A limb-fitting clinic has asked us for a wrist-driven prosthetic right hand in metal, worn on a forearm cuff. It's for adults who have lost the fingers and thumb but kept a short palm and a working wrist. They want something for daily use that needs no charging. Figure on 40 a year. Our own shop has lathes, mills, sheet cutting and folding, printers, wire forming and a leather bench, and we have suppliers for castings, forgings, mouldings, plating, anodising and standard hardware.

The wearer can bend the wrist 25° back and 40° toward the palm, with up to 4 N m. The stump is up to 83 mm wide and 41 mm thick, 200 mm round. Arms go up to 200 mm round at the wrist and 250 mm at the forearm. The hand should carry 1.5 kg in anything from a 35 mm handle to a 66 mm drink can, and pinch small things between thumb and index with 25 N. Relaxing the wrist must always let go. Pushing 50 N on the tip of one open finger mustn't damage it.

All in, cuff included, keep it under 800 g. The palm should be no wider than 105 mm without the thumb, and no more than 210 mm from the wrist hinge to the middle fingertip, or it stops looking like a hand. It gets worn from -10 to 50 °C and will be dropped from a table, say 1 m. Wearers have only their other hand to put it on with. The clinic has a bench with hand tools and wants to replace whatever wears out there.

## Design

**What the wearer's wrist has to do**

The only power is 4 N m over 65°. It must close four fingers, grip cans and handles, and press one finger on the thumb. The load cases are 15 N of payload, a 25 N pinch, 50 N on an open fingertip, and a grip blocked with the hand fully open.

| Question | Chosen | Alternative | Why it loses |
|---|---|---|---|
| Which way the wrist works | Wrist closes, springs open | Springs close, wrist opens | A relaxed wrist would keep gripping |
| Thumb | Set by the other hand, locked | Fifth driven digit | 214 N of pull shared by five gives 43 N each, by four 54 N |
| Sharing the pull | Balance bars with stops | One fixed crossbar | The first finger to touch halts the rest |
| Same | Same | Bars without stops | In a pinch the index would get only 19.5/36.5 × 1/2 = 27% of the pull |
| Finger metal | 7075 aluminium | Steel | 2.8 times the density; the weight would take most of the opening spring's torque |

**From 65° to 20.5 mm of pull**

The hand hinges on the cuff. A horn on the cuff stands 8 mm ahead of the hinge axis and 18 mm below it. A 36.5 mm link joins it to a slider in the palm. As the hand bends, the slider moves 20.5 mm toward the heel.

The link's lever is 12.3 mm with the hand fully open, 18.7 mm with the wrist straight and 19.7 mm in the pinch. So 4 N m give 4/0.0187 = 214 N in a grasp and 203 N in a pinch. If the fingers are blocked fully open, the link sees 325 N. Its eyes are the weakest section: 325/((7.5 - 4.04) × 3) = 31 MPa.

**One pull, four fingers**

The slider pulls a main bar, which pulls two small bars, which pull four tendons. The main bar's arms are 17 mm on the index side and 19.5 mm on the little finger's. When level, the index and middle fingers take 19.5/36.5 = 53% of the pull.

The index meets the thumb after about 11.3 mm of tendon. The stops there cost about 3 mm, so 6 mm remain to press with. Then the whole pull goes to the index.

The tendons are 0.8 mm braided UHMWPE, breaking at 900 N, 2.8 times the blocked-open pull before losses at knot and splice. Each has an eye round an eccentric bobbin, which trims it 1 mm either way. The horn slides 2 mm either way to set all four.

**Finger joints that stop on metal**

Each tube has two ears astride the ball end of the piece before it, on a 3 mm pin in a bronze sleeve. When straight, the tube's back butts on a shoulder. For the middle finger, the longest, 50 N at 80 mm is 4.0 N m. On a lever of about 6.2 mm this puts some 640 N on the pin and shoulder. The ears are 1.0 mm thick at the pin and bear 320/(3 × 1.0) = 107 MPa. The local peak is estimated at 350 MPa against 503 MPa yield.

The tendon spans the knuckle freely, so its lever grows from 4.5 mm straight to about 10.1 mm at 68°. A 25 N pinch needs about 1.7 N m there, and 170 N after friction gives 1.7 N m.

The knuckle spring is 0.7 mm wire, nine turns, 80° of preload. It gives 18 N mm against about 7 N mm of finger weight.

The palm carries the fingers at 26 mm pitch between ring and middle, with the outer two fanned. The index is fanned 12° and rolled 12° to clear the middle finger in a fist.

**A thumb that holds without effort**

- **Base:** it turns 60° between beside the palm and opposed, and a spring draws it on to a 4 mm dowel. With the thumb straight, 25 N across its end give 25 N × 63 mm = 1.6 N m. I rate it at 2 N m, which puts 2/0.0082 = 244 N on the dowel.
- **Joint:** a sprung bolt locks it at 0° for cans, 43° for the pinch and 75° folded. 25 N across the thumb's end give 25 N × 37.5 mm = 0.94 N m; I rate it at 1.1 N m, about 150 N on the bolt's nose.
- **Grip:** rubber faces the thumb's end and inner flank.

**Holding the stump and the forearm**

The hinge lies about 24 mm off the wearer's own wrist axis, so the stump travels 2 × 24 × sin 32.5° = 26 mm along the palm. A padded 20 mm strap follows by swinging on two pivots on the back of the hand. It runs through a ring and back on itself, so one hand tightens it.

A moulded shell would fit one arm. A leather cuff with two straps fits a range, but needs a stay to carry the wrist's moment to the rear strap. At the hinge leaf's rear rivets that moment is an estimated 5.8 N m: 5800/(47.8 × 3²/6) = 81 MPa in the 3 mm stay, before stress concentration at the holes.

**What each family is made of**

At 40 hands a year, with three root lengths and two middle lengths, moulds and dies have little to repeat. Cast fingers would still need their bores and notches cut.

| Pieces | Material | Process | What it asks of the shape |
|---|---|---|---|
| Finger segments, posts, thumb root, tip and cap | 7075-T6 | Turned, then (but for the cap) milled and drilled; polished, anodised | Round sections, cuts from few sides |
| Palm frame, knuckle bar, back cover | 6061-T6 | Milled, polished | Cutter radii in inside corners |
| Wrist bracket, cuff leaf, horn, thumb mount | 7075-T6 | Milled, hard anodised | Bores and threads cut in jigs |
| Base plate, cuff stay | 7075-T6 sheet | Laser-cut, hard anodised | Flat |
| Slider; main bar | Phosphor bronze | Milled; laser-cut and reamed | Forks open to a cutter; flat, 3 mm |
| Link | Nickel silver | Laser-cut, reamed | Flat, 3 mm |
| Small bars; pins, bobbins, strap pivots, lock knob | Stainless 303 | Milled; turned | Forks open to a cutter; plain diameters |
| Lock bolt | 7075-T6 | Turned, then milled and tapped; hard anodised | Nose on the axis |
| Sleeves, wrist and thumb bushes | Phosphor bronze | Turned, reamed | Lead-in chamfers |
| Springs; palm wires | Stainless 301; 304 | Coiled; bent | Constant wire size |
| Cuff, straps, tabs, bindings | Leather | Laser-cut; tabs folded | Flat blanks |
| Cuff lining | Soft leather | Stretched over a last | Rounded edges |
| Palm pad's cover | Knitted fabric with a PTFE face | Stretched over a last | Rounded edges |
| Foam, felt, rubber | As named | Laser-cut | Flat |

Screws, dowels, rivets, buckles, the cinch strap and its ring are bought.

**Assembly and service**

1. Dowel and screw the wrist bracket to the base plate, then fit slider, link and bars.
2. Fit the thumb bush and mount, pads and wires to the palm frame, and lay the frame on the plate.
3. Build the fingers on their posts, fix them in the knuckle bar, and screw bar, plate and frame together. Add the thumb.
4. Thread, knot and trim the tendons, then close the back cover and fit the strap.
5. Slip the wrist bushes into the leaf of the finished cuff, and join the hand to it with the wrist pin and link pin.

Three screws free the back cover for a tendon change. An M2 screw frees each finger pin. With the wrist pin and link pin out, the hand comes off and the wrist bushes slip out of the leaf. One screw frees the thumb, and the shoulder screw behind it frees the mount; a hooked wire then draws out the bush.

**Check against the brief**

| Target | Verdict |
|---|---|
| 1.5 kg, 35 to 66 mm | Slim handles: estimated 28 N or more, to be tested. 66 mm can: estimated 17 to 38 N in most directions but only about 6 N straight out of the palm, so missed with the palm down. Rubber inside the finger middles and tips, as on the thumb, must lift that past the 15 N of payload; how thick it must be, and where it clears the joints at full bend, has to be worked out, and the grip tested |
| 25 N pinch | Estimated 22 to 27 N, to be tested; below 25 N, the index's saddles must move away from the knuckle for a longer lever |
| Relaxing releases | Missed with the palm down: the load's 15 N × 107 mm = 1.6 N m bend a slack wrist toward the palm and keep 1.6/0.0187 = 86 N in the link. A wrist spring that outweighs load and hand must be added, which takes over 1.6 of the wearer's 4 N m and so misses the 25 N pinch, or the clinic asked whether lifting the wrist may count as letting go. Otherwise no lock holds the grip; that the springs reopen the fingers against friction is to be tested |
| 50 N on an open fingertip | Knuckle to be tested. At the wrist's back stop it makes 50 N × 190 mm = 9.5 N m, at least 2.1 kN on a flat 4.5 mm long; leaf and stay have to be worked out for that first |
| Wrist travel 25° and 40° | Met, with stops at both ends |
| Stump size | Thumb root clears it by an estimated 2 mm, to be tested |
| Arm sizes | Estimated 28 mm of strap to spare, to be tested |
| Under 800 g | Estimated 680 g, to be weighed |
| Palm up to 105 mm | Met, 91 mm over the frame; the strap and its cushion add less than 10 mm |
| Reach up to 210 mm | Met, 190 mm |
| -10 to 50 °C, 1 m drop | To be tested |
| Put on with one hand | Stump strap suits it; the cuff's two buckles are to be tested |
| Daily use, no charging | No charging: met, the wrist is the only power. Life isn't shown: knotted tendons, knuckle springs at up to 1170 MPa and the stay's rivet holes need a fatigue sum and a cycling test |
| Clinic replaces worn parts | Met for tendons, finger joints, stump strap, and wrist and thumb bushes; to be tested for the riveted cuff straps and glued pads, and for link, slider and bars, whose pressed dowels must be punched out. Pressed or bonded bushes wouldn't come out with hand tools, so these are bronze slip fits, shut in by their neighbours like the finger sleeves; the play this adds, 0.04 mm at the wrist and 0.03 mm at the thumb, is to be tested |

I accept some trade-offs. The wearer must hold the wrist bent to keep a grip. The thumb needs the other hand, and there is no key grip. The off-axis hinge makes the stump slide on the pad, which can rub the skin sore, so the pad's cover is a knitted fabric with a low-friction PTFE face instead of leather; it has yet to be proved in a wear trial at the clinic. Until then I don't accept this hazard; if skin suffers, the hinge must move nearer the wrist's own axis. The end joints curl less than 50°. The leather must be kept dry.

The model that follows has no finger rubber or wrist spring yet. The rubber must be drawn and tried before the hand's release, and so must the spring, unless the clinic agrees to do without it.

design.py (build123d, millimetres) builds the pieces and their assembly, and ends with product, the parts list, where each made piece names the folder of its shop programs. Its other words: bodies: what moves as one, the first standing still; joins: how the copies of a body hold; joints: a tree, each at 0 in the pose drawn; after: joints that move first; holds_by: the pair that keeps a setting, or hand, or load; lifted: off the floor for this move; stops: copies that meet at the end of a range; loops: pins that close a linkage; couples: gears, screws, belts and cables; springs: their two ends; cables: drawn only; order: each copy with the way it comes from, and how far; show: about six seconds of the product at work; slack: loose by nature, but captive; in_place: wound, tied or threaded where it sits; yearly: how many are made in a year; spec: the ratings, loads, sizes and flows of such a product; turn: leaves its place by turning; drives: what moves each axis; tools: tool points with their payload. Part 1 of 3:

FILE: design.py
"""Springs open the fingers. The wearer's stump lies on the pad in the hollow of the palm, under a padded strap that swivels on the back of the hand.
Bending the wrist toward the palm swings the hand away from a horn on the cuff, whose link draws the slider, the balance bars and
four tendons. 65 degrees draw 20.5 mm and close the fist. 4 N m pull 200 N in the link and on average 43 N in a tendon, which hold a 66 mm can
against 17 to 38 N in most directions but only about 6 N straight out of the palm, and slimmer things against 28 N or more; with the bars on their stops, the index alone pinches with 25 N.
The thumb is set by hand, and locks at each setting."""
import math

from build123d import *


# ---- Levels above the floor; the wrist axis is y = 0 ----
BACK_Z = 12
BACK_H, PLATE_T = 14, 2  # from there to the base plate, and its thickness
PLATE_Z = BACK_Z + BACK_H
DECK_Z = PLATE_Z + PLATE_T
FINGER_Z = BACK_Z + 8  # knuckle axes
WRIST_Z = BACK_Z + 22
DRIVE_Z = BACK_Z + 7.5  # link, balance bars and tendons pull in this plane

# ---- Screw holes and corners ----
M2, M2_5, M3, M3_CLEAR, M3_BORE, M3_SINK, M4, M6 = 2, 2.5, 3, 3.4, 6, 6.8, 4, 6
M3_CORE, TAP_RUN_OUT = 2.5, 0.85  # the drilled hole under a blind thread
CORNER_R, LEAD_IN = 1.6, 0.4  # milled inside corners; chamfers on what is pushed into a bore
DOWEL_D, DOWEL_L, BIG_DOWEL_D, BIG_DOWEL_L = 3, 8, 4, 12  # ISO 2338 m6
DOWEL_PRESS, DOWEL_PLAY = 0.02, 0.04  # reamed under and over a dowel's size

# ---- Finger joint: a ball-ended spigot between the two ears of the next tube ----
TUBE_D = 14
TUBE_BORE, MOUTH_EASE = 12, 0.3
SIDE_PLAY = 0.2
SPIGOT_D, SPIGOT_BORE = TUBE_BORE - SIDE_PLAY, 9
SPIGOT_FLATS = 11  # which leave room for thick ears
EAR, EAR_H, EAR_R = 3.7, 3.5, 3  # the ears reach so far behind and above the pin
# Below this height a tube runs on, and butts on the shoulder before it when the joint is straight; 50 N on a fingertip put 640 N on the knuckle's pin.
BUTT_Z = -3
NECK, NOSE = 4, 3.2  # pin to shoulder, pin to the ball's mouth
FUNNEL = (8.5, 4.5)  # the bore narrows to the ball's between these places behind the pin
NOTCH_R, EAR_ROOM_R = TUBE_D / 2 + 0.05, SPIGOT_D / 2 + 0.05  # at 90 degrees the notch meets the tube before it, or the room between the ears meets the post
ROOT_NOTCH_BACK = 2  # a root's notch stands back, to leave that face
GAP_W, GAP_Y, GAP_R, GAP_FLOOR = 7.6, 1.8, 1.3, 1.5  # in the ball, for the spring's leg
# The tendon turns over saddles in the wall. It spans the knuckle freely, on an arm that grows from 4.5 to 11 mm; its arms at the middle
# and the end joint are 5 and 4 mm and fade as these curl, so the end joint stays under 50 degrees and the knuckle does the gripping.
LIP_R, LIP_ROOM, LIP_RUN_OUT = 2, 3, 0.05
ROOT_LIP, MIDDLE_LIP, END_LIP = 14, 4.5, 0  # ahead of the knuckle, and behind the two other pins
PIN_D, PIN_PLAY, PIN_HEAD_D, PIN_HEAD_H = 3, 0.04, 4.6, 1.2
PIN_END_PLAY, PIN_THREAD = 0.1, 4.8  # the screw seats on the pin's end, and can't squeeze the ears
SLEEVE_D, SLEEVE_L, SLEEVE_PLAY, SLEEVE_EASE = 4, 11, 0.03, 0.2  # a slip fit, shut in by the ears
# wire, coil radius, turns, degrees of preload with the joint straight, rear leg, its degrees toward the back of the finger, toe
SPRINGS = [(0.7, 3, 9, 80, 5.5, 2.6, 2.5),  # knuckle: 18 N mm against 7 of weight; 1170 MPa at most
           (0.7, 2.8, 8, 55, 5, 2, 3.25),  # middle joint: 15 N mm against 2.3
           (0.6, 2.7, 10, 35, 5, 0.8, 3)]  # end joint: 4.3 N mm against 0.5
COIL_GAP = 0.02
FRONT_LEG, TOE_BEND, TOE_R = 4, 35, 1  # the front leg clears the ball, and its toe is bent down to the next tube's wall
LITTLE_ROOT, ROOT, LONG_ROOT, LITTLE_MIDDLE, MIDDLE = 26, 29, 33, 20, 26  # pin to pin
TIP_D, TIP_CENTRE, TIP_SWELL = 15.5, 13, 5
TIP_BORE, TIP_BORE_END = 11, 13.5
TIP_END = TIP_CENTRE + TIP_D / 2
TIP_VENT_D, TIP_SEAT_D, TIP_SEAT_Y, TIP_SEAT_Z = 2.5, 3, 17, 4
POST_L, POST_NOSE = 11.5, 4.2  # from the pin to the knuckle bar, and to the end of the solid ball
POST_POCKET_L, POST_FLOOR = 7.5, -3.6  # the spring's pocket
SHANK_D, SHANK_L, SHANK_PLAY, SHANK_SCREW = 10, 11, 0.04, 5.5
# The bobbins lie to the little finger's side of their posts, the middle finger's by 9 mm, so a tendon that can't run straight turns over a saddle in the post's mouth.
POST_HOLE_D, POST_HOLE_Z, POST_MOUTH_D = 6, 1.1, 6.4
MOUTH_WRAP = 20  # degrees round that saddle to where the tendon bears
JOINT_RANGE = 90

# ---- Palm in plan; corners are (x, y, radius) ----
HEEL_Y, FRONT_Y, LEFT_X, RIGHT_X = 20.5, 99, -39, 49
HEEL_LEFT, HEEL_RIGHT = -27, 30
LITTLE_CORNER, LITTLE_FAN, LITTLE_POST = -25, 16, 7.5
INDEX_CORNER, INDEX_FAN, INDEX_POST = 25, 12, 10.5
LEFT_SIDE = [(LEFT_X, 64, 150), (-34, 34, 40)]
RIGHT_SIDE = [(44.5, 31, 22), (RIGHT_X, 51, 25)]
FRONT = [(RIGHT_X, FRONT_Y - (RIGHT_X - INDEX_CORNER) * math.tan(math.radians(INDEX_FAN)), 6), (INDEX_CORNER, FRONT_Y, 3),
         (LITTLE_CORNER, FRONT_Y, 3), (LEFT_X, FRONT_Y - (LITTLE_CORNER - LEFT_X) * math.tan(math.radians(LITTLE_FAN)), 1)]


def off_corner(x, fan, distance):
    """The seat of a post on the slanted end of the palm's front."""
    way = -math.copysign(distance, fan)
    return x + way * math.cos(math.radians(fan)), FRONT_Y + way * math.sin(math.radians(fan))


# seat, fan, roll toward the thumb, root and middle lengths, bend at the three joints
# The index spreads by its roll as much as by its fan, so that it clears the middle finger in the fist
FINGERS = {
    "little": (off_corner(LITTLE_CORNER, LITTLE_FAN, LITTLE_POST), LITTLE_FAN, 7, LITTLE_ROOT, LITTLE_MIDDLE, (30, 30, 30)),
    "ring": ((-8.5, FRONT_Y), 0, 7, ROOT, MIDDLE, (30, 30, 30)),
    "middle": ((17.5, FRONT_Y), 0, 4, LONG_ROOT, MIDDLE, (30, 40, 30)),
    "index": (off_corner(INDEX_CORNER, -INDEX_FAN, INDEX_POST), -INDEX_FAN, 12, ROOT, MIDDLE, (30, 20, 30)),
}

# ---- Palm frame, heights above the base plate ----
# y; left edge, left crest x and z; hollow from, to and z; right crest x and z; right edge
FRAME_ROWS = [
    (18, -27, -18, 10.5, -5, 9, 9.8, 26, 11, 37),
    (27, -31.5, -23.5, 12.8, -9, 15, 10.5, 32.5, 16.5, 44.5),
    (36, -35, -28, 13.5, -15, 20, 10.2, 37.5, 21.5, 49),
    (44, -37, -31, 13.5, -21, 23, 9.8, 39, 23, 50),
    (52, -38, -33, 13.5, -24, 24, 9.5, 39, 23, 50),
    (60, -39.5, -34, 13, -25, 25, 9.3, 40, 16, 51),
    (68, -40, -34, 12.5, -26, 26, 9.2, 42, 10, 53),
    (76, -40, -34, 12, -26, 26, 9.4, 45, 9.8, 57),
    (84, -40, -34, 11, -25, 26, 9.5, 48, 9.8, 61),
    (92, -40, -33, 10.3, -22, 26, 9.5, 48, 9.8, 61),
    (100, -40, -32, 9.6, -20, 26, 9.2, 48, 9.4, 61),
]
FRAME_TOP = 27
BAY_X, BAY_Y0, BAY_Y1, BAY_R, BAND_END_X = 29.5, 53, 78.5, 3.2, 52  # the bay in which the thumb swings
BAY = [(RIGHT_X, 51, 2), (RIGHT_X, BAY_Y0, 1.5), (BAY_X - 1, BAY_Y0, BAY_R), (BAY_X, 65.5, BAY_R), (37, 72.5, 2), (37, BAY_Y1, BAY_R), (BAND_END_X, BAY_Y1, 1.5)]
ROOMS, ROOM_H = [[(11, 38.5, 3.2), (31, 38.5, 3.2), (31, 50, 3.2), (21.4, 50, 1), (21.4, 67, 1), (32, 75, 3.2), (32, 83, 3.2), (11, 83, 3.2)],
                 [(-11, 38.5, 3.2), (-11, 83, 3.2), (-37, 83, 3.2), (-37, 64.2, 148), (-32.6, 38.5, 3.2)],
                 [(-5, 38.5, 3.2), (5, 38.5, 3.2), (5, 74, 3.2), (-5, 74, 3.2)]], 5
CHANNEL_H = 1.5  # over the slider's head
HEEL_ROOM_Y, HEEL_ROOM_H, TAB_GAP = 22.5, 6, 0.3  # round the wrist bracket's tabs
FRAME_THREAD = 5.5
HOLLOW = [(-23.5, 34.5, 4), (21, 34.5, 6), (26, 48, 14), (BAY_X + 1.5, 57, 0), (BAY_X + 1.5, 76, 0), (0, 76, 30), (-21, 70.5, 14), (-29, 54, 14)]
PAD = [(-19.5, 35, 3), (20, 35, 5), (23, 48, 20), (24, 70.5, 7), (3, 71, 50), (-16, 66.5, 14), (-22.5, 57, 10)]
PAD_T, PAD_R, INLAY_GAP = 1, 2.5, 0.2
PAD_FOAM_T = 4  # it carries the stump above the hoop and the heel of the palm
BAND_EDGE = [(-3, FRONT_Y - 0.5, 2), (-14, 95.5, 12), (-22, 88, 8), (-24.5, 82, 1.6), (-30.5, 88.5, 1.6), (-31.5, 71, 40), (-28.5, 52.5, 1.6),
             (-19, 70, 14), (3, 74, 50), (25, 74.5, 10), (BAY_X + 1.5, 71, 1.6), (BAY_X + 1.5, BAY_Y1, 1.6)]
BAND_Z, BAND_T = 8, 1.5
# wires over the palm: diameter, height of the axis, foot of the legs, run in plan
WIRES = {
    "Palm hoop": (2, 10.5, 5.2, [(-24, 46, 0), (-26.5, 55.5, 12), (-18.5, 68.5, 14), (4, 73, 50), (23.5, 73.3, 8), (28.8, 64, 8), (25, 56, 0)]),
    "Band wire": (2, 10.5, 4.2, [(-13, 73, 0), (-5, 77.5, 20), (10, 81, 50), (47, 80.8, 0)]),
    "Side wire": (2, 10.5, 4.2, [(-24.5, 82, 0), (-23.5, 76, 10), (-20.5, 70.5, 0)]),
    "Band clip": (3, 11, 1.8, [(-1, 95.5, 0), (1.5, 83, 0)]),
    "Short clip": (2.5, 10.75, 3, [(-21, 81, 0), (-13, 80.5, 0)]),
}
WIRE_BEND, GLUE_GAP = 1.1, 0.1  # bend radius in diameters

# ---- Stump strap ----
# It runs from a pivot on the back of the hand, round the palm and over the stump, through a ring on a second pivot, and back on itself.
# The hinge lies 24 mm off the wearer's wrist, so the stump travels 26 mm along the palm; the strap follows it by swinging 10 degrees each way.
# Round a stump of 200 mm the lap is 55 to 80 mm long; 4 N m put 2.1 N/cm2 on it at most, and 0.03 MPa on the pad.
TAPE_W, TAPE_T, TAPE_BEND = 20, 1.5, 0.83
TAPE_FOLDS, TAPE_LAYERS = (30, -10, 74, -10, 71, 32), (1.7, 0, 6, 4.3, 2.6)
PIVOTS, PIVOT_TURNS = [(-22, 53), (32, 38)], (28, 180)  # of the strap and of the ring's tab
PIVOT_D, PIVOT_HOLE, PIVOT_L, PIVOT_FLANGE_D, PIVOT_FLANGE, PIVOT_SUNK = 7.5, 9, 3.4, 15, 0.8, 0.5
BUTTONHOLE_L, BUTTONHOLE_W = 12, 0.6  # the slit points the way the strap pulls, so the load bears in the round end
CLINCH_HOLE, CLINCH_SEAT_D = 4.2, 8  # for a self-clinching nut M3
RING_TAB_L, RING_WIRE, RING_W, RING_L, RING_R = 28, 2.5, 23, 9, 1.5  # the ring's sizes are to the middle of its wire
CUSHION_L, CUSHION_W, CUSHION_AT, CUSHION_T, CUSHION_BACK_T = 88, 40, 31, 3, 1.5

# ---- Back of the hand ----
BAR_Y, BAR_BACK, BAR_R = 84, 8, 5  # knuckle bar: rear face, depth under the finger axes, rounded ends
BAR_SCREWS, BAR_SEAT = [(-20, 93), (4.5, 93), (25.3, 94.5)], 9.5
BAR_DOWELS, BAR_DOWEL_IN = [(-19, 87), (25.3, 87)], 3  # they pass the base plate, and locate the frame too
POST_SCREW_IN, POST_SINK_OUT = 0.8, 2.5
SCOOPS, SCOOP_D, SCOOP_DEPTH = [(12.5, BAR_Y), (29, BAR_Y - 2)], 7, 9  # where the middle finger's and the index's tendon slant off to their bobbins
STANDOFFS, STANDOFF_L = [(-21.5, 31.5), (37, 49), (-1, 79.5)], 12
COVER_R, COVER_WALL, COVER_INNER_R, COVER_GAP, COVER_HEEL_R = 8, 1.5, 6, 0.1, 9
COVER_FLOOR = BACK_H - STANDOFF_L
COVER_PANEL, COVER_THIN = [(-28, 43, 6.5), (28, 43, 6.5), (38, 73, 6.5), (-28, 73, 6.5)], 1.2
LINK_GATE_W, LINK_GATE_Y = 11, 28  # the gate reaches past the cove, so the link swings free at every setting of the horn
PLATE_WINDOW = [(-28, 42, 3), (-17, 42, 3), (-17, 80, 3), (-32, 80, 3)]

# ---- Link and balancer: every pin stands in a fork ----
LINK_L, LINK_W, LINK_EYE = 36.5, 5, 3.75
BALANCE_T, FORK_W, FORK_H = 3, 3.2, 8  # link and main bar; the gap and the height of their forks
SLIDER_W, SLIDER_TAIL, SLIDER_NOSE, SLIDER_TONGUE = 12, 4, 22, 3.5  # about the link's pin; the tongue runs in the base plate's slot
SLIDER_HEAD_W, SLIDER_HEAD_Y, SLIDER_HEAD_H, SLIDER_PLAY = 16, 4, 1.3, 0.2  # the head runs between base plate and frame
SLOT_PLAY = 0.3
MAIN_Y, MAIN_HUB, MAIN_HEEL_R = 12, 5.1, 15  # the main bar's pivot in the slider, and from there to the root of its fork
MAIN_LEFT, MAIN_RIGHT = 19.5, 17  # the longer arm swings the ring finger's bobbin clear of the front standoff
MAIN_AHEAD, MAIN_EYE, MAIN_NECK = 11, 3, 4
# The bars share the pull until they meet their stops; from there on it all goes to the finger that is held, which gives the pinch.
# The index meets the thumb at 11.3 mm of tendon and the bars lose 3 mm, so 6 mm of the stroke are left to press with.
MAIN_SWINGS, SMALL_SWINGS = (11, 5), {"left bar": (25, 25), "right bar": (25, 7)}  # clockwise and counter-clockwise
SMALL_REACH, SMALL_AHEAD, SMALL_END, SMALL_REAR, SMALL_FRONT, SMALL_HUB = 7.5, 2.2, 3.5, 3.2, 5.8, 3
SMALL_FORK_L, BOBBIN_FACE = 10.6, 0.4
BOBBIN_D, BOBBIN_L, BOBBIN_FLANGE_D, BOBBIN_FLANGE = 6.4, 1.2, 8.4, 0.6  # each tendon's spliced eye lies round a bobbin, in the plane of the main bar
BOBBIN_HOLE, BOBBIN_OFFSET = 2.7, 1  # turned about its screw, the bobbin trims the tendon so far each way
TENDON_D, TENDON_HOLE = 0.8, 1.2

# ---- Thumb ----
THUMB_X, THUMB_Y, THUMB_Z = 39, BAY_Y0, DECK_Z + 16  # the base axis lies above the thumb's root, which so swings outward, clear of the stump
THUMB_TILT, THUMB_SWING, THUMB_FAN, THUMB_BEND, THUMB_RANGE = 22, 60, 56, 75, 77
THUMB_D = 19
THUMB_BORE, THUMB_TIP_BORE, THUMB_BORE_END = 16.5, 15, 12.5
THUMB_SPIGOT_D = THUMB_BORE - SIDE_PLAY
THUMB_MOUTH, THUMB_ROOT, THUMB_TIP = (4, 7, -11), 33, 34
HOOD, HOOD_R, THUMB_NECK = 10, 4, 10.4
THUMB_VENT = (3, 14.5, 20)  # diameter, from the pin, degrees toward the back
THUMB_SCREW = (4.5, 50)  # from the mouth, degrees toward the back
CAP_H, CAP_EDGE = 2.8, 2.2
CAP_SPIGOT, CAP_BORE, CAP_HOLLOW = 2.5, 12, 0.8
RUBBER_T, CAP_PAD_D, CAP_PAD_Z = 1.5, 13, 2  # rubber faces the thumb's end for the pinch, and its inner flank for the grasp
FLANK_PAD_W, FLANK_PAD_Z, FLANK_PAD_TURN = 8, 8.5, 15
# A sprung bolt in the root locks the tip: straight to hold a can, bent to meet the index, or folded in; its knob is on the underside
PINCH_BEND = 43
LOCK_BENDS, LOCK_D, LOCK_L, LOCK_DEPTH, LOCK_TRAVEL = (0, PINCH_BEND, THUMB_BEND), 2.5, 2.5, 2.2, 3
BOLT_Y, BOLT_L, BOLT_PLAY, BOLT_FLAT, BOLT_POCKET_D, BOLT_POCKET_L = -8.5, 11.5, 0.08, 7.9, 9, 5
LOCK_SPRING_D, LOCK_SPRING_WIRE, LOCK_SPRING_COILS, LOCK_SPRING_FREE = 8, 0.6, 5, 16  # 4 to 6 N
KNOB_AT, KNOB_SLOT, KNOB_NECK_D, KNOB_NECK_L, KNOB_D, KNOB_H = 3.3, 4, 3.9, 1.9, 7, 2.5
KNOB_THREAD_L, KNOB_RELIEF, BOLT_THREAD, DRIVER_SLOT = 4, (2.3, 1), 5, 1
STUB_L, STUB_PLAY, MOUNT_THREAD = 8, 0.06, 6.5
LOCK_SPRING_L = THUMB_ROOT - STUB_L + BOLT_Y - BOLT_L + BOLT_POCKET_L
MOUNT_L, MOUNT_BOSS_R, MOUNT_SIDE, MOUNT_SIDE_L, MOUNT_DROP = 14, 5.5, 8.5, 7, 13.5
# A spring draws the mount on to a dowel in the frame. Pulled toward the fingers, the thumb swings until the dowel meets the other end of a slot,
# and drops on to it again: beside the palm, or opposed. Both grips press it home.
JOURNAL_D, JOURNAL_L, JOURNAL_PLAY, JOURNAL_BORE, JOURNAL_FLOOR = 8, 10, 0.03, 6, 1.5
THUMB_BUSH_D, THUMB_SEAT, THUMB_PULL = 10, 10.6, 2.5  # the bush is a slip fit, shut in by the mount
KEEPER_D, KEEPER_L, KEEPER_HOLE, KEEPER_HEAD_BORE, KEEPER_THREAD = 4, 14, 4.2, 7.3, 7.8  # for a shoulder screw 4 x 14, M3
INDEX_R, INDEX_AT, INDEX_PIN_L, INDEX_PIN_OUT = 8.2, -66, 10, 4.2  # 2 N m put 245 N on the dowel
INDEX_SLOT_W, INDEX_SLOT_DEPTH = 4.2, 2.1
BASE_SPRING_D, BASE_SPRING_WIRE, BASE_SPRING_COILS, BASE_SPRING_FREE = 5.6, 0.6, 8, 18  # 7 to 10 N
BASE_SPRING_L = KEEPER_L - THUMB_SEAT + JOURNAL_L - JOURNAL_FLOOR

# ---- Wrist ----
WRIST_BACK, WRIST_FORWARD = 25, 40  # degrees each way, which move the slider by 7 and 13.5 mm
HINGE_W, KNUCKLE_D, MID_KNUCKLE_W, WRIST_PLAY = 40, 9, 19, 0.1
WRIST_HEAD_D, WRIST_HEAD_H = 8, 2.5
WRIST_PIN_D, WRIST_PIN_L, WRIST_THREAD_L, WRIST_RELIEF = 5, 39.5, 9.5, (4.6, 1.5)
BUSH_D, BUSH_L, BUSH_FLANGE_D, BUSH_FLANGE, BUSH_PLAY = 6.5, 6, 8.5, 0.5, 0.04  # a slip fit, shut in by the outer knuckles
KNUCKLE_X = MID_KNUCKLE_W / 2 + BUSH_FLANGE + WRIST_PLAY
BRACKET_T, BRACKET_WAIST, TAB_W, TAB_Y, TAB_GAP_X, TAB_GAP_Y = 3.5, 8, 34, 35.5, 9, 31.5
OPENING_W, OPENING_Y = 16, 22
BRACKET_SCREWS = [(x, y) for x in (-13.5, 13.5) for y in (26, 32.5)]
BRACKET_DOWELS = [(-9.8, 29), (9.8, 29)]
STOP_FLATS = (4.5, 4)  # lengths of the flats that land on the leaf
HORN_W, HORN_H = 8, 10
LEAF_T, LEAF_FRONT, LEAF_REAR, LEAF_TAIL_W, LEAF_SHOULDER = 3, 4.5, -42, 31, (-11, -15)  # its tail lies under the lining
LEAF_TOP = BACK_Z + HORN_H + LEAF_T
RIVET_D, RIVET_HOLE, RIVET_HEAD_D = 4, 4.1, 7
LEAF_RIVETS = [(x, y) for x in (-9.5, 9.5) for y in (-19, -36)]
HORN_PIN_Y, HORN_PIN_Z = 8, 4
LINK_PIN_HEAD, LINK_PIN_END, CLIP_GROOVE, CLIP_T = (6, 1), 1.2, (3.2, 0.65), 0.6  # for an E-clip DIN 6799 3.2
HORN_SCREWS, HORN_TRAVEL, HORN_SEAT_Z, TENSION_Z = (-18, -30), 2, 7, 5.5  # the horn slides, to set all four tendons at once

# ---- Cuff ----
CUFF_FRONT, CUFF_LEFT, CUFF_RIGHT, CUFF_R, PANEL_T = -10.5, -75, 83, 8, 3
CUFF_REAR = CUFF_FRONT - 150
PANEL_Z = LEAF_TOP - PANEL_T
LINING_W, LINING_T, LINING_R, LINING_CORNER = 75, 1, 4, 5
STAY_W, STAY_T, STAY_INSET = 56, 3, 3.5  # the stay carries the wrist's moment to the rear strap at every grip
FOAM_W, FOAM_T = 68, 10  # the lining lies level with the hinge and the heel of the palm
STAY_RIVETS = [(x, y) for x in (-22, 22) for y in (-22, -150)]  # clear of the leaf's rear rivets, where the stay bends most
STAY_WINDOW = [(-14, -146, 6), (14, -146, 6), (14, -76, 6), (-14, -76, 6)]
BINDING_W, BINDING_T, SEAM_INSET, THREAD_D = 7, 1, 5.5, 0.8
STRAP_YS, STRAP_RIVET_X, TAB_RIVET_X = (-37, -111), -57, 49
STRAP_W, STRAP_T, STRAP_TAIL, STRAP_LS, STRAP_TAPER, STRAP_TIP_W = 20, 3, 10, (69, 77), 24, 12
BUCKLE_TAB_W, BUCKLE_TAB_T, BUCKLE_TAB_BACK, BUCKLE_TAB_R = 20, 1.5, 30, 2
BUCKLE_TAB_TAIL = BUCKLE_TAB_W / 2
# Round stay and foam, a wrist of 200 mm and a forearm of 250 leave 28 mm of strap beyond the buckles. For a slim arm the rivets go in the second holes.
BUCKLE_TAB_LS, BUCKLE_TAB_HOLES = (121, 153), (0, 17)  # from the rivet to the buckle's bar
BUCKLE_TAB_OUT = 22
BUCKLE_SHIFT = 0.1  # the buckle's bar lies in the end of the loop
CUFF_RIVET_GRIP, CUFF_RIVET_RIM, CUFF_RIVET_H = 6, 8, 0.8

UP, DOWN = (Align.CENTER, Align.CENTER, Align.MIN), (Align.CENTER, Align.CENTER, Align.MAX)


# ---- Helpers ----
def outline(corners, plane=Plane.XY):
    """A face through corners (x, y, radius)."""
    with BuildSketch(plane) as sketch:
        with BuildLine():
            FilletPolyline(*[c[:2] for c in corners], radius=[c[2] for c in corners], close=True)
        make_face()
    return sketch.sketch


def slab(corners, z0, z1, mode=Mode.ADD):
    extrude(outline(corners, Plane.XY.offset(z0)), amount=z1 - z0, dir=(0, 0, 1), mode=mode)


def box(x0, x1, y0, y1, r=0):
    return [(x0, y0, r), (x1, y0, r), (x1, y1, r), (x0, y1, r)]


def both_sides(corners):
    return [*corners, *[(-x, y, r) for x, y, r in corners[::-1]]]


def rod(at, along, d, length, mode=Mode.ADD):
    with Locations(Plane(at, z_dir=along)):
        Cylinder(d / 2, length, align=UP, mode=mode)


def drill(at, along, d, length, point=False):
    rod(at, along, d, length, Mode.SUBTRACT)
    if point:
        with Locations(Plane(at, z_dir=along).offset(length)):
            Cone(d / 2, 0, d / 2 * tan(31), align=UP, mode=Mode.SUBTRACT)


def sink(at, along, d):
    with Locations(Plane(at, z_dir=along)):
        Cone(d / 2, 0, d / 2, align=UP, mode=Mode.SUBTRACT)


def holes(places, d, z0, z1):
    for x, y in places:
        drill((x, y, z0), (0, 0, 1), d, z1 - z0)


def sin(degrees):
    return math.sin(math.radians(degrees))


def cos(degrees):
    return math.cos(math.radians(degrees))


def tan(degrees):
    return math.tan(math.radians(degrees))


def polar(r, degrees, onward=0):
    """A point on a circle, and from there so far along its tangent."""
    return r * cos(degrees) - onward * sin(degrees), r * sin(degrees) + onward * cos(degrees)


def turned(points, plane=Plane.XY):
    """Half the section of a turned piece, from (radius, height) points; a third number is the radius of the arc that leads there."""
    with BuildSketch(plane) as sketch:
        with BuildLine():
            for a, b in zip(points, [*points[1:], points[0]]):
                RadiusArc(a[:2], b[:2], -b[2]) if len(b) > 2 else Line(a[:2], b[:2])
        make_face()
    return sketch.sketch


# ---- Fingers: origin on the root pin, y along the finger, z toward the palm side ----
def ball_end(pin, nose):
    r = SPIGOT_D / 2
    return [(TUBE_D / 2, pin - NECK), (r, pin - NECK), (r, pin), (math.sqrt(r * r - nose * nose), pin + nose, r)]


def socket(end):
    r = TUBE_BORE / 2
    return [(r, end), (r, SLEEVE_EASE - NECK), (r + SLEEVE_EASE, -NECK), (TUBE_D / 2, -NECK)]


def segment_section(length):
    return [*ball_end(length, NOSE), (SPIGOT_BORE / 2, length + NOSE), (SPIGOT_BORE / 2, length - FUNNEL[1]), *socket(length - FUNNEL[0])]


def tip_section():
    r, vent, step = TIP_D / 2, TIP_VENT_D / 2, TIP_BORE_END - 0.5
    return [(TUBE_D / 2, TIP_SWELL), (r, TIP_CENTRE - 1), (r, TIP_CENTRE), (vent, TIP_CENTRE + math.sqrt(r * r - vent * vent), r),
            (vent, TIP_BORE_END + (TIP_BORE / 2 - vent) * tan(31)), (TIP_BORE / 2, TIP_BORE_END), (TIP_BORE / 2, step), *socket(step)]


def post_section():
    r, end = (SHANK_D - SHANK_PLAY) / 2, -POST_L - SHANK_L
    return [(0, end), (r - MOUTH_EASE, end), (r, end + MOUTH_EASE), (r, -POST_L), (TUBE_D / 2, -POST_L), *ball_end(0, POST_NOSE), (0, POST_NOSE)]


def lip(y, wall, way):
    """The centre of a saddle in a wall at that height, and the way along the finger to which it opens."""
    return y, wall + LIP_R - LIP_RUN_OUT, way


POST_SADDLE, ROOT_SADDLE = lip(-POST_L, POST_HOLE_Z + POST_HOLE_D / 2, 1), lip(ROOT_LIP, TUBE_BORE / 2, -1)
POST_SIDE = Pos(0, 0, POST_HOLE_Z) * Rot(0, -90, 0)  # on the axis of the tendon's hole, with z toward the little finger
MOUTH_SADDLE = lip(LIP_R - POST_L - SHANK_L, POST_HOLE_D / 2, -1)  # in that frame


def root_saddles(length):
    return [ROOT_SADDLE, lip(length - MIDDLE_LIP, SPIGOT_BORE / 2, 1)]


def middle_saddles(length):
    return [lip(length - END_LIP, SPIGOT_BORE / 2, 1)]


def saddle_section(y, z):
    with BuildSketch(Plane.XZ.offset(-y)) as section:
        with Locations((0, z - 2 * LIP_R)):
            Circle(LIP_R)
            Rectangle(2 * LIP_R, LIP_ROOM, align=(Align.CENTER, Align.MAX))
    return section.sketch


def cut_saddle(y, z, way):
    revolve(saddle_section(y, z), Axis((0, y, z), (way, 0, 0)), 90, mode=Mode.SUBTRACT)
    slab(box(-LIP_R, LIP_R, y + way * 2 * LIP_R, y + way * TUBE_D), z - 2 * LIP_R, TUBE_D, Mode.SUBTRACT)


def ear_notch(back):
    """What the palm side of a tube loses above its ears."""
    with BuildSketch(Plane.XY.offset(EAR_H)) as notch:
        with Locations((0, -back)):
            Circle(NOTCH_R)
            Rectangle(2 * NOTCH_R, 2 * NOTCH_R, align=(Align.CENTER, Align.MAX))
    return notch.sketch


def ear_room():
    """Between the ears, for the spigot as the joint bends."""
    with BuildSketch() as room:
        Circle(EAR_ROOM_R)
        Rectangle(TUBE_D, TUBE_D, align=(Align.CENTER, Align.MAX))
        Rectangle(SPIGOT_FLATS + SIDE_PLAY, 2 * TUBE_D, mode=Mode.INTERSECT)
    return room.sketch


def ear_corner(reach, height, r):
    """What the ears lose at their rear corner, seen along the pin."""
    with BuildSketch(Plane.YZ) as corner:
        with Locations((r - reach, height - r)):
            Rectangle(2 * r, 2 * r, align=(Align.MAX, Align.MIN))
            Circle(r, mode=Mode.SUBTRACT)
    return corner.sketch


def cut_ears(notch_back=0):
    extrude(ear_notch(notch_back), amount=TUBE_D, mode=Mode.SUBTRACT)
    extrude(ear_room(), amount=TUBE_D, mode=Mode.SUBTRACT)
    slab(box(-TUBE_D, TUBE_D, -TUBE_D, -EAR), BUTT_Z, TUBE_D, Mode.SUBTRACT)
    extrude(ear_corner(EAR, EAR_H, EAR_R), amount=TUBE_D, both=True, mode=Mode.SUBTRACT)
    drill((-TUBE_D, 0, 0), (1, 0, 0), PIN_D, 2 * TUBE_D)


def ball_gap(pin):
    return box(-GAP_W / 2, GAP_W / 2, pin + GAP_Y, pin + 2 * NOSE, GAP_R)


POST_POCKET = box(-GAP_W / 2, GAP_W / 2, -POST_POCKET_L, 2 * POST_NOSE, CORNER_R)
SLEEVE_MOUTH = SLEEVE_D + 2 * SLEEVE_EASE + 0.7  # a countersink from the ball's flank, which leaves a lead-in on its curve


def cut_ball(pin, shoulder):
    drill((-TUBE_D, pin, 0), (1, 0, 0), SLEEVE_D, 2 * TUBE_D)
    sink((SPIGOT_D / 2 + 0.01, pin, 0), (-1, 0, 0), SLEEVE_MOUTH)
    for side in (-1, 1):
        slab(box(side * SPIGOT_FLATS / 2, side * TUBE_D, shoulder, pin + TUBE_D), -TUBE_D, TUBE_D, Mode.SUBTRACT)


def segment(length, saddles, notch_back=0):
    with BuildPart() as tube:
        revolve(turned(segment_section(length)), axis=Axis.Y)
        cut_ears(notch_back)
        slab(ball_gap(length), GAP_FLOOR, TUBE_D, Mode.SUBTRACT)
        cut_ball(length, length - NECK)
        for saddle in saddles(length):
            cut_saddle(*saddle)
    return tube.part


def make_little_finger_root():
    return segment(LITTLE_ROOT, root_saddles, ROOT_NOTCH_BACK)


def make_finger_root():
    return segment(ROOT, root_saddles, ROOT_NOTCH_BACK)


def make_long_finger_root():
    return segment(LONG_ROOT, root_saddles, ROOT_NOTCH_BACK)


def make_little_finger_middle():
    return segment(LITTLE_MIDDLE, middle_saddles)


def make_finger_middle():
    return segment(MIDDLE, middle_saddles)


def make_finger_tip():
    with BuildPart() as tip:
        revolve(turned(tip_section()), axis=Axis.Y)
        cut_ears()
        drill((0, TIP_END, TIP_SEAT_Z), (0, -1, 0), TIP_SEAT_D, TIP_END - TIP_SEAT_Y, point=True)  # seat of the tendon's knot
        drill((0, TIP_END, TIP_SEAT_Z), (0, -1, 0), TENDON_HOLE, TIP_D / 2)
    return tip.part


def make_knuckle_post():
    mouth = (0, -POST_L - SHANK_L, POST_HOLE_Z)
    collar = [(SPIGOT_D / 2, -POST_L), (TUBE_D, -POST_L), (TUBE_D, -NECK), (SPIGOT_D / 2, -NECK)]
    with BuildPart() as post:
        revolve(turned(post_section()), axis=Axis.Y)
        revolve(turned(collar), Axis((0, 0, 0), (0, -1, 0)), 180, mode=Mode.SUBTRACT)  # the shoulder stays on the back only
        slab(POST_POCKET, POST_FLOOR, TUBE_D, Mode.SUBTRACT)
        cut_ball(0, -POST_L)
        drill(mouth, (0, 1, 0), POST_HOLE_D, POST_L + SHANK_L)
        sink(mouth, (0, 1, 0), POST_MOUTH_D)
        cut_saddle(*POST_SADDLE)
        y, out, way = MOUTH_SADDLE
        revolve(POST_SIDE * saddle_section(y, out), Axis((-out, y, POST_HOLE_Z), (0, 0, way)), 90, mode=Mode.SUBTRACT)
        drill((0, -POST_L - SHANK_SCREW, -SHANK_D), (0, 0, 1), M3, SHANK_D)
    return post.part


def screw_head(d, h, z, dome):
    return [(d / 2, z), (d / 2, z + h - dome), (d / 2 - dome, z + h, dome), (0, z + h)]


def slotted(section, depth, thread=0):
    """A turned screw or pin with a driver's slot; thread is the depth of an M2 hole in its other end."""
    top = section[-1][1]
    with BuildPart() as screw:
        revolve(turned(section, Plane.XZ), axis=Axis.Z)
        slab(box(-WRIST_HEAD_D, WRIST_HEAD_D, -DRIVER_SLOT / 2, DRIVER_SLOT / 2), top - depth, top, Mode.SUBTRACT)
        if thread:
            drill((0, 0, section[0][1]), (0, 0, 1), M2, thread)
    return screw.part


def pin_section(tube):
    """Along z, about the middle of the tube."""
    r, half = (PIN_D - PIN_PLAY) / 2, (tube + PIN_END_PLAY) / 2
    return [(0, -half), (r - 0.1, -half), (r, SLEEVE_EASE - half), (r, half), *screw_head(PIN_HEAD_D, PIN_HEAD_H, half, 0.8)]


def make_joint_pin():
    return slotted(pin_section(TUBE_D), PIN_HEAD_H / 2, PIN_THREAD)


def make_thumb_pin():
    return slotted(pin_section(THUMB_D), PIN_HEAD_H / 2, PIN_THREAD)


def sleeve_section():
    r, bore, half = (SLEEVE_D - SLEEVE_PLAY) / 2, PIN_D / 2, SLEEVE_L / 2
    return [(bore, -half), (r - 0.15, -half), (r, 0.3 - half), (r, half - 0.3), (r - 0.15, half), (bore, half)]


def lathe_piece(section):
    with BuildPart() as piece:
        revolve(turned(section, Plane.XZ), axis=Axis.Z)
    return piece.part


def make_joint_sleeve():
    return lathe_piece(sleeve_section())


def spring_path(finger, k):
    """Degrees wound, rear leg, coil and the front leg's edges of a joint's spring, about x."""
    (wire, r, turns, _, leg, splay, toe_l), bend = SPRINGS[k], FINGERS[finger][5][k]
    wound, pitch = 360 * turns + bend - splay, wire + COIL_GAP
    width = pitch * wound / 360
    start = Plane((-width / 2, 0, 0), x_dir=(0, sin(splay), -cos(splay)), z_dir=(1, 0, 0))
    coil = start * Helix(pitch, width, r, mode=Mode.PRIVATE).edge()
    rear, front, toe = [Vector(0, cos(turn), sin(turn)) for turn in (splay, bend, bend - TOE_BEND)]
    lead = TOE_R * tan(TOE_BEND / 2)
    heel = coil @ 1 + front * (FRONT_LEG + lead)
    return wound, Edge.make_line(coil @ 0 - rear * leg, coil @ 0), coil, bent_path([coil @ 1, heel, heel + toe * (lead + toe_l)], [TOE_R])


def torsion_spring(finger, k):
    (wire, r), (rear, coil, front) = SPRINGS[k][:2], spring_path(finger, k)[1:]
    with BuildPart() as spring:
        at, width = ((coil @ 0).X - wire / 2 - 0.02, 0, 0), (coil @ 1).X - (coil @ 0).X + wire + 0.04
        rod(at, (1, 0, 0), 2 * r + wire + 0.04, width)
        drill(at, (1, 0, 0), 2 * r - wire - 0.04, width)
        fillet(spring.edges().filter_by(GeomType.CIRCLE), 0.45 * wire)
        rod(rear @ 0, rear % 0, wire, rear.length)
        add(bent_wire(front, wire))
    return spring.part


def make_knuckle_spring():
    return torsion_spring("ring", 0)


def make_joint_spring():
    return torsion_spring("ring", 1)


def make_middle_joint_spring():
    return torsion_spring("middle", 1)


def make_index_joint_spring():
    return torsion_spring("index", 1)


def make_end_joint_spring():
    return torsion_spring("ring", 2)


# ---- Thumb: root and tip have their origin on the pin between them, with z toward the side to which it bends ----
def thumb_root_section():
    r, bore = THUMB_D / 2, THUMB_BORE / 2
    return [(bore + MOUTH_EASE, -THUMB_ROOT), (r, -THUMB_ROOT), (r, HOOD), (bore, HOOD), (bore, MOUTH_EASE - THUMB_ROOT)]


def toward_back(degrees):
    """A direction across the thumb, from the upper end of its pin toward its back."""
    return Vector(cos(degrees), 0, -sin(degrees))


CHEEK_ROOM = box(-THUMB_BORE / 2, THUMB_BORE / 2, -3.2, 2 * HOOD, 3.2)
KNOB_SLOT_Y, KNOB_SLOT_L = BOLT_Y - KNOB_AT - LOCK_TRAVEL / 2, LOCK_TRAVEL + KNOB_NECK_D + 0.02  # its ends stop the bolt


def make_thumb_root():
    with BuildPart() as root:
        revolve(turned(thumb_root_section()), axis=Axis.Y)
        with BuildSketch(Plane.XY.rotated((THUMB_RANGE - 90, 0, 0))):  # the tip's neck ends its swing in this notch
            with Locations((0, THUMB_D)):
                SlotCenterToCenter(2 * THUMB_D, THUMB_BORE + 0.02, rotation=90)
        extrude(amount=THUMB_D, mode=Mode.SUBTRACT)
        slab(box(-THUMB_D, THUMB_D, 0, 2 * HOOD), HOOD_R, THUMB_D, Mode.SUBTRACT)
        slab(CHEEK_ROOM, 0, THUMB_D, Mode.SUBTRACT)
        extrude(mirror(ear_corner(HOOD, HOOD_R, HOOD_R), Plane.XZ, mode=Mode.PRIVATE), amount=THUMB_D, both=True, mode=Mode.SUBTRACT)
        drill((-THUMB_D, 0, 0), (1, 0, 0), PIN_D, 2 * THUMB_D)
        drill((0, THUMB_SCREW[0] - THUMB_ROOT, 0), toward_back(THUMB_SCREW[1]), M3_CLEAR, THUMB_D)
        with BuildSketch(Plane.YZ):
            with Locations((KNOB_SLOT_Y, 0)):
                SlotOverall(KNOB_SLOT_L, KNOB_SLOT)
        extrude(amount=-THUMB_D, mode=Mode.SUBTRACT)
    return root.part


def thumb_tip_section():
    r, bore = THUMB_SPIGOT_D / 2, THUMB_TIP_BORE / 2
    return [(0, -r), (r, 0, r), (r, THUMB_NECK), (THUMB_D / 2, THUMB_NECK), (THUMB_D / 2, THUMB_TIP), (bore, THUMB_TIP), (bore, THUMB_BORE_END),
            (0, THUMB_BORE_END - bore * tan(31))]


LOCK_WAYS = [Vector(0, -cos(bend), sin(bend)) for bend in LOCK_BENDS]  # from the pin to the bolt's holes in the ball
FLANK = Rot(0, FLANK_PAD_TURN, 0) * Pos(0, 0, FLANK_PAD_Z)  # the flat under the rubber


def make_thumb_tip():
    with BuildPart() as tip:
        revolve(turned(thumb_tip_section()), axis=Axis.Y)
        drill((-THUMB_D, 0, 0), (1, 0, 0), PIN_D, 2 * THUMB_D)
        for out in LOCK_WAYS:
            drill(out * THUMB_SPIGOT_D / 2, -out, LOCK_D, LOCK_DEPTH, point=True)
        drill((0, THUMB_VENT[1], 0), toward_back(THUMB_VENT[2]), THUMB_VENT[0], THUMB_D)
        extrude(outline(box(-THUMB_D, THUMB_D, 0, THUMB_TIP), Plane(FLANK)), amount=THUMB_D, mode=Mode.SUBTRACT)
    return tip.part


def make_thumb_flank_pad():
    with BuildPart() as pad:
        slab(box(-FLANK_PAD_W / 2, FLANK_PAD_W / 2, THUMB_NECK, THUMB_TIP, 1), 0, RUBBER_T)
    return pad.part


def cap_section():
    r, spigot, seat = THUMB_D / 2, (THUMB_TIP_BORE - PIN_PLAY) / 2, (CAP_PAD_D + INLAY_GAP) / 2
    return [(0, CAP_HOLLOW), (CAP_BORE / 2, CAP_HOLLOW), (CAP_BORE / 2, -CAP_SPIGOT), (spigot - 0.2, -CAP_SPIGOT), (spigot, 0.5 - CAP_SPIGOT), (spigot, 0),
            (r, 0), (r, CAP_H - CAP_EDGE), (r - CAP_EDGE, CAP_H, CAP_EDGE), (seat, CAP_H), (seat, CAP_PAD_Z), (0, CAP_PAD_Z)]


def make_thumb_cap():
    return lathe_piece(cap_section())


def make_thumb_end_pad():
    with BuildPart() as pad:
        Cylinder(CAP_PAD_D / 2, RUBBER_T, align=UP)
    return pad.part


def bolt_section():
    """y = 0 is the face from which the nose stands."""
    r, nose, pocket, e = (THUMB_BORE - BOLT_PLAY) / 2, (LOCK_D - BOLT_PLAY) / 2, BOLT_POCKET_D / 2, LEAD_IN
    return [(0, BOLT_POCKET_L - BOLT_L), (pocket, BOLT_POCKET_L - BOLT_L), (pocket, -BOLT_L), (r, -BOLT_L), (r, -e), (r - e, 0), (nose, 0), (nose, LOCK_L - e), (nose - e, LOCK_L), (0, LOCK_L)]


def make_lock_bolt():
    with BuildPart() as bolt:
        revolve(turned(bolt_section()), axis=Axis.Y)
        slab(box(-THUMB_D, -BOLT_FLAT, -BOLT_L, 0), -THUMB_D, THUMB_D, Mode.SUBTRACT)
        drill((-BOLT_FLAT, -KNOB_AT, 0), (1, 0, 0), M3, BOLT_THREAD)
        drill((-BOLT_FLAT, -KNOB_AT, 0), (1, 0, 0), M3_CORE, BOLT_THREAD + TAP_RUN_OUT, point=True)
    return bolt.part


def knob_section():
    """z = 0 is the shoulder that seats on the bolt's flat; the thread points down."""
    m, end, (relief, relief_l), r = M3 / 2, -KNOB_THREAD_L, KNOB_RELIEF, KNOB_NECK_D / 2
    return [(0, end), (m - 0.4, end), (m, end + 0.4), (m, -relief_l), (relief / 2, -relief_l), (relief / 2, 0), (r, 0), (r, KNOB_NECK_L), *screw_head(KNOB_D, KNOB_H, KNOB_NECK_L, 1)]


def make_lock_knob():
    return slotted(knob_section(), KNOB_H / 3)


def coil_spring(d, wire, length):
    with BuildPart() as spring:
        Cylinder(d / 2, length, align=UP)
        Hole(d / 2 - wire)
    return spring.part


def make_lock_spring():
    return coil_spring(LOCK_SPRING_D, LOCK_SPRING_WIRE, LOCK_SPRING_L)


def make_thumb_base_spring():
    return coil_spring(BASE_SPRING_D, BASE_SPRING_WIRE, BASE_SPRING_L)


# The mount's y is the base axis, y = 0 is the face that seats on the frame, and the thumb lies parallel to its xy plane.
STUB = Plane(THUMB_MOUTH, x_dir=(0, 0, 1), z_dir=(sin(THUMB_FAN), cos(THUMB_FAN), 0))
STUB_SCREW = (STUB.origin + STUB.z_dir * THUMB_SCREW[0], STUB.x_dir * cos(THUMB_SCREW[1]) + STUB.y_dir * sin(THUMB_SCREW[1]))
INDEX_HOLES = [(x, 0, z) for swing in (0, THUMB_SWING) for x, z in [polar(INDEX_R, INDEX_AT - swing)]]
KEEPER_STEP = KEEPER_L - THUMB_SEAT - THUMB_PULL  # it meets the screw's head, and ends the pull


def mount_plan():
    mouth = lambda y: (THUMB_MOUTH[0] + (THUMB_MOUTH[1] - y) / tan(THUMB_FAN), y, 0)
    return [(-MOUNT_SIDE, 0, 0), mouth(0), mouth(MOUNT_L), (-MOUNT_SIDE, MOUNT_SIDE_L, 3)]


def mount_profile():
    """Seen along the base axis: a roof over the boss, and a round cheek about the dowel's slot."""
    ridge = MOUNT_BOSS_R / sin(45)
    return [(MOUNT_SIDE, -MOUNT_DROP, 0), (MOUNT_SIDE, ridge - MOUNT_SIDE, 0), (0, ridge, MOUNT_BOSS_R), (-MOUNT_SIDE, ridge - MOUNT_SIDE, 4), (-MOUNT_SIDE, -MOUNT_DROP, 8)]


def index_slot():
    with BuildSketch(Plane.XZ) as slot:
        with BuildLine(mode=Mode.PRIVATE) as arc:
            CenterArc((0, 0), INDEX_R, INDEX_AT - THUMB_SWING, THUMB_SWING)
        SlotArc(arc.edge(), INDEX_SLOT_W)
    return slot.sketch


def make_thumb_mount():
    with BuildPart() as mount:
        slab(mount_plan(), -MOUNT_DROP, MOUNT_DROP)
        extrude(outline(mount_profile(), Plane.XZ), amount=MOUNT_L, dir=(0, 1, 0), mode=Mode.INTERSECT)
        rod((0, 0, 0), (0, -1, 0), JOURNAL_D - JOURNAL_PLAY, JOURNAL_L)
        rod(STUB.origin, STUB.z_dir, THUMB_BORE - STUB_PLAY, STUB_L)
        for end in ((0, -JOURNAL_L, 0), STUB.origin + STUB.z_dir * STUB_L):
            chamfer(min(mount.edges().filter_by(GeomType.CIRCLE), key=lambda edge: (edge.arc_center - end).length), LEAD_IN)
        for d, floor in ((KEEPER_HOLE, -JOURNAL_L), (JOURNAL_BORE, JOURNAL_FLOOR - JOURNAL_L), (KEEPER_HEAD_BORE, KEEPER_STEP)):
            drill((0, floor, 0), (0, 1, 0), d, MOUNT_L - floor)
        extrude(index_slot(), amount=INDEX_SLOT_DEPTH, dir=(0, 1, 0), mode=Mode.SUBTRACT)
        for hole in INDEX_HOLES:
            drill(hole, (0, 1, 0), BIG_DOWEL_D + DOWEL_PLAY, MOUNT_L + STUB_L)
        drill(STUB_SCREW[0] + STUB_SCREW[1] * THUMB_BORE / 2, -STUB_SCREW[1], M3, MOUNT_THREAD)
    return mount.part


def make_thumb_bush():
    """z = 0 is its inner end."""
    r, bore = (THUMB_BUSH_D - SLEEVE_PLAY) / 2, JOURNAL_D / 2
    return lathe_piece([(bore, 0), (r - 0.2, 0), (r, 0.6), (r, JOURNAL_L), (bore + 0.2, JOURNAL_L), (bore, JOURNAL_L - 0.2)])


# ---- Palm: x and y as in the hand, z from each piece's seat ----
THUMB_BASE = Pos(THUMB_X, THUMB_Y, THUMB_Z - DECK_Z) * Rot(0, -THUMB_TILT, 0)
INDEX_PIN = (THUMB_BASE * Pos(*INDEX_HOLES[0])).position


def slider_y(wrist):
    """Where the link's front pin stands in the palm at this angle of the wrist."""
    drop = WRIST_Z - BACK_Z - HORN_PIN_Z
    y, z = HORN_PIN_Y * cos(wrist) - drop * sin(wrist), WRIST_Z - HORN_PIN_Y * sin(wrist) - drop * cos(wrist)
    return y + math.sqrt(LINK_L**2 - (DRIVE_Z - z) ** 2)


SLIDER_OPEN, SLIDER_Y, SLIDER_SHUT = [slider_y(wrist) for wrist in (-WRIST_BACK, 0, WRIST_FORWARD)]
SLOT_ENDS = (round(SLIDER_SHUT - SLIDER_TAIL - HORN_TRAVEL - SLOT_PLAY, 1), round(SLIDER_OPEN + SLIDER_NOSE + HORN_TRAVEL + SLOT_PLAY, 1))
SLOT = box(-(SLIDER_W + SLOT_PLAY) / 2, (SLIDER_W + SLOT_PLAY) / 2, *SLOT_ENDS, 0.8)

THUMB_NOTCH = box(44.5, RIGHT_X + 5, 60, 70.5, 3)  # under the thumb's root
PLATE = [(HEEL_RIGHT, HEEL_Y, 1), *RIGHT_SIDE, *FRONT, *LEFT_SIDE, (HEEL_LEFT, HEEL_Y, 1)]
FRAME = [(HEEL_RIGHT, HEEL_Y, 1), RIGHT_SIDE[0], *BAY, *FRONT, *LEFT_SIDE, (HEEL_LEFT, HEEL_Y, 1)]
BAND_RECESS = [*BAND_EDGE, (BAND_END_X + 5, BAY_Y1 - 1, 0), (BAND_END_X + 5, FRONT_Y + 5, 0), (BAND_EDGE[0][0], FRONT_Y + 5, 0)]
WIRE_FEET = [(*run[k][:2], d + GLUE_GAP) for d, _, _, run in WIRES.values() for k in (0, -1)]
CHANNEL = box(-SLIDER_HEAD_W / 2 - 0.5, SLIDER_HEAD_W / 2 + 0.5, TAB_GAP_Y, SLOT_ENDS[1] + 0.5, CORNER_R)  # its roof holds the slider down
HEEL_ROOM = box(-TAB_W / 2 - TAB_GAP, TAB_W / 2 + TAB_GAP, HEEL_ROOM_Y, TAB_Y + TAB_GAP, CORNER_R)
HEEL_GATE = box(-TAB_W / 2 - 1, TAB_W / 2 + 1, HEEL_Y - 4, HEEL_Y + 5)


def make_base_plate():
    with BuildPart() as plate:
        slab(PLATE, 0, PLATE_T)
        for window in (SLOT, THUMB_NOTCH, PLATE_WINDOW):
            slab(window, 0, PLATE_T, Mode.SUBTRACT)
        holes([*BAR_SCREWS, *STANDOFFS, *BRACKET_SCREWS], M3_CLEAR, 0, PLATE_T)
        holes([*BAR_DOWELS, *BRACKET_DOWELS], DOWEL_D + DOWEL_PLAY, 0, PLATE_T)
    return plate.part


def frame_section(y, left, left_x, left_z, hollow_from, hollow_to, hollow_z, right_x, right_z, right):
    """Across the palm: over the ridge under the little finger, through the hollow, over the ball of the thumb."""
    with BuildSketch(Plane.XZ.offset(-y)) as section:
        with BuildLine():
            for edge, x, z, foot in ((left, left_x, left_z, hollow_from), (right, right_x, right_z, hollow_to)):
                Bezier((edge, -1), (edge, 0.55 * z), (x + 0.6 * (edge - x), z), (x, z))
                Bezier((x, z), (x + 0.4 * (foot - x), z), (x + 0.6 * (foot - x), hollow_z), (foot, hollow_z))
            Line((hollow_from, hollow_z), (hollow_to, hollow_z))
            Line((left, -1), (right, -1))
        make_face()
    return section.sketch


def frame_skin():
    with BuildPart() as skin:
        loft([frame_section(*row) for row in FRAME_ROWS])
        slab(FRAME, 0, FRAME_TOP, Mode.INTERSECT)
    return skin.part


def make_palm_frame():
    with BuildPart() as frame:
        add(frame_skin())
        for recess in (HOLLOW, BAND_RECESS):
            slab(recess, BAND_Z, FRAME_TOP, Mode.SUBTRACT)
        for room, height in (*[(room, ROOM_H) for room in ROOMS], (HEEL_ROOM, HEEL_ROOM_H), (HEEL_GATE, BRACKET_T + 0.2), (CHANNEL, CHANNEL_H)):
            slab(room, 0, height, Mode.SUBTRACT)
        drill(THUMB_BASE.position, (0, -1, 0), THUMB_BUSH_D, THUMB_SEAT)
        sink(THUMB_BASE.position, (0, -1, 0), THUMB_BUSH_D + 2 * MOUTH_EASE)
        drill(THUMB_BASE.position, (0, -1, 0), M3, THUMB_SEAT + KEEPER_THREAD)
        drill(INDEX_PIN, (0, -1, 0), BIG_DOWEL_D - DOWEL_PRESS, INDEX_PIN_L - INDEX_PIN_OUT, point=True)
        holes([*BAR_SCREWS, *STANDOFFS], M3, 0, FRAME_THREAD)
        for x, y in BAR_DOWELS:
            drill((x, y, 0), (0, 0, 1), DOWEL_D + DOWEL_PLAY, BAR_DOWEL_IN + 1, point=True)
        for x, y, d in WIRE_FEET:
            holes([(x, y)], d, 0, FRAME_TOP)
    return frame.part


def palm_cushion(inset):
    with BuildPart() as shape:
        with BuildSketch():
            add(outline(PAD))
            if inset:
                offset(amount=-inset)
        extrude(amount=PAD_FOAM_T + PAD_T - inset)
        fillet(shape.edges().group_by(Axis.Z)[-1], PAD_R - inset)
    return shape.part


def make_palm_foam():
    with BuildPart() as foam:
        with BuildSketch():
            add(outline(PAD))
            offset(amount=-1.5 * PAD_T)
        extrude(amount=PAD_FOAM_T)
    return foam.part


def make_palm_pad():
    with BuildPart() as pad:
        add(palm_cushion(0))
        add(palm_cushion(PAD_T), mode=Mode.SUBTRACT)
    return pad.part


def make_grip_band():
    with BuildPart() as band:
        with BuildSketch():
            add(outline(BAND_RECESS))
            add(outline(FRAME), mode=Mode.INTERSECT)
            offset(amount=-INLAY_GAP)
            for x, y, d in WIRE_FEET:
                with Locations((x, y)):
                    Circle(d / 2 + INLAY_GAP, mode=Mode.SUBTRACT)
        extrude(amount=BAND_T)
    return band.part


def bent_path(points, radii):
    edges, here = [], Vector(points[0])
    for a, b, c, r in zip(points, points[1:], points[2:], radii):
        into, out = (Vector(b) - Vector(a)).normalized(), (Vector(c) - Vector(b)).normalized()
        lead = r * tan(into.get_angle(out) / 2)
        edges += [Edge.make_line(here, Vector(b) - into * lead), Edge.make_tangent_arc(Vector(b) - into * lead, into, here := Vector(b) + out * lead)]
    return [*edges, Edge.make_line(here, points[-1])]


def wire_path(name):
    d, z, foot, run = WIRES[name]
    return bent_path([(*run[0][:2], foot), *[(x, y, z) for x, y, _ in run], (*run[-1][:2], foot)], [corner[2] or WIRE_BEND * d for corner in run])


def bent_wire(edges, d):
    path = Wire(edges)
    with BuildPart() as wire:
        with BuildSketch(Plane(path @ 0, z_dir=path % 0)):
            Circle(d / 2)
        sweep(path=path)
    return wire.part


def palm_wire(name):
    return bent_wire(wire_path(name), WIRES[name][0])


def make_palm_hoop():
    return palm_wire("Palm hoop")


def make_band_wire():
    return palm_wire("Band wire")


def make_side_wire():
    return palm_wire("Side wire")


def make_band_clip():
    return palm_wire("Band clip")


def make_short_clip():
    return palm_wire("Short clip")


def post_seat(finger, z=0):
    (x, y), fan, roll = FINGERS[finger][:3]
    return Pos(x, y, z) * Rot(0, 0, fan) * Rot(0, roll, 0)


def post_screw(finger, z=0):
    """At the head of the screw that holds a post, with z out of the bar."""
    return post_seat(finger, z) * Pos(0, -SHANK_SCREW, POST_SCREW_IN - BAR_BACK) * Rot(180, 0, 0)


BAR = [(LEFT_X, BAR_Y, 0), (RIGHT_X, BAR_Y, 0), *FRONT]


def make_knuckle_bar():
    top = PLATE_Z - FINGER_Z
    with BuildPart() as bar:
        slab(BAR, -BAR_BACK, top)
        extrude(outline([(LEFT_X - 0.01, -BAR_BACK, BAR_R), (RIGHT_X + 0.01, -BAR_BACK, BAR_R), (RIGHT_X + 0.01, top, 0), (LEFT_X - 0.01, top, 0)], Plane.XZ),
                amount=2 * FRONT_Y, dir=(0, 1, 0), mode=Mode.INTERSECT)
        for finger in FINGERS:
            seat, screw = Plane(post_seat(finger)), Plane(post_screw(finger))
            drill(seat.origin, -seat.y_dir, SHANK_D, 2 * SHANK_L)
            sink(seat.origin + seat.y_dir, -seat.y_dir, SHANK_D + 2.8)
            drill(screw.origin, -screw.z_dir, M3_CLEAR, BAR_BACK - POST_SCREW_IN)
            sink(screw.origin + screw.z_dir * POST_SINK_OUT, -screw.z_dir, M3_SINK + 2 * POST_SINK_OUT)
        holes(SCOOPS, SCOOP_D, top - SCOOP_DEPTH, top)
        holes(BAR_SCREWS, M3_CLEAR, -BAR_BACK, top)
        holes(BAR_SCREWS, M3_BORE, -BAR_BACK, top - BAR_SEAT)
        for x, y in BAR_DOWELS:
            drill((x, y, top), (0, 0, -1), DOWEL_D - DOWEL_PRESS, BAR_DOWEL_IN + 0.6, point=True)
    return bar.part


def cover_plan(inset=0, front=BAR_Y - 2 * COVER_GAP):
    with BuildSketch() as plan:
        add(outline([(HEEL_RIGHT, HEEL_Y, COVER_HEEL_R), *RIGHT_SIDE, (RIGHT_X, front + inset, 0), (LEFT_X, front + inset, 0), *LEFT_SIDE, (HEEL_LEFT, HEEL_Y, COVER_HEEL_R)]))
        if inset:
            offset(amount=-inset)
    return plan.sketch


def cover_body(inset, floor, r, front):
    with BuildPart() as body:
        extrude(Pos(0, 0, floor) * cover_plan(inset, front), amount=BACK_H - COVER_GAP - floor, dir=(0, 0, 1))
        fillet(body.edges().group_by(Axis.Z)[0].sort_by(Axis.Y)[:-1], r)
    return body.part
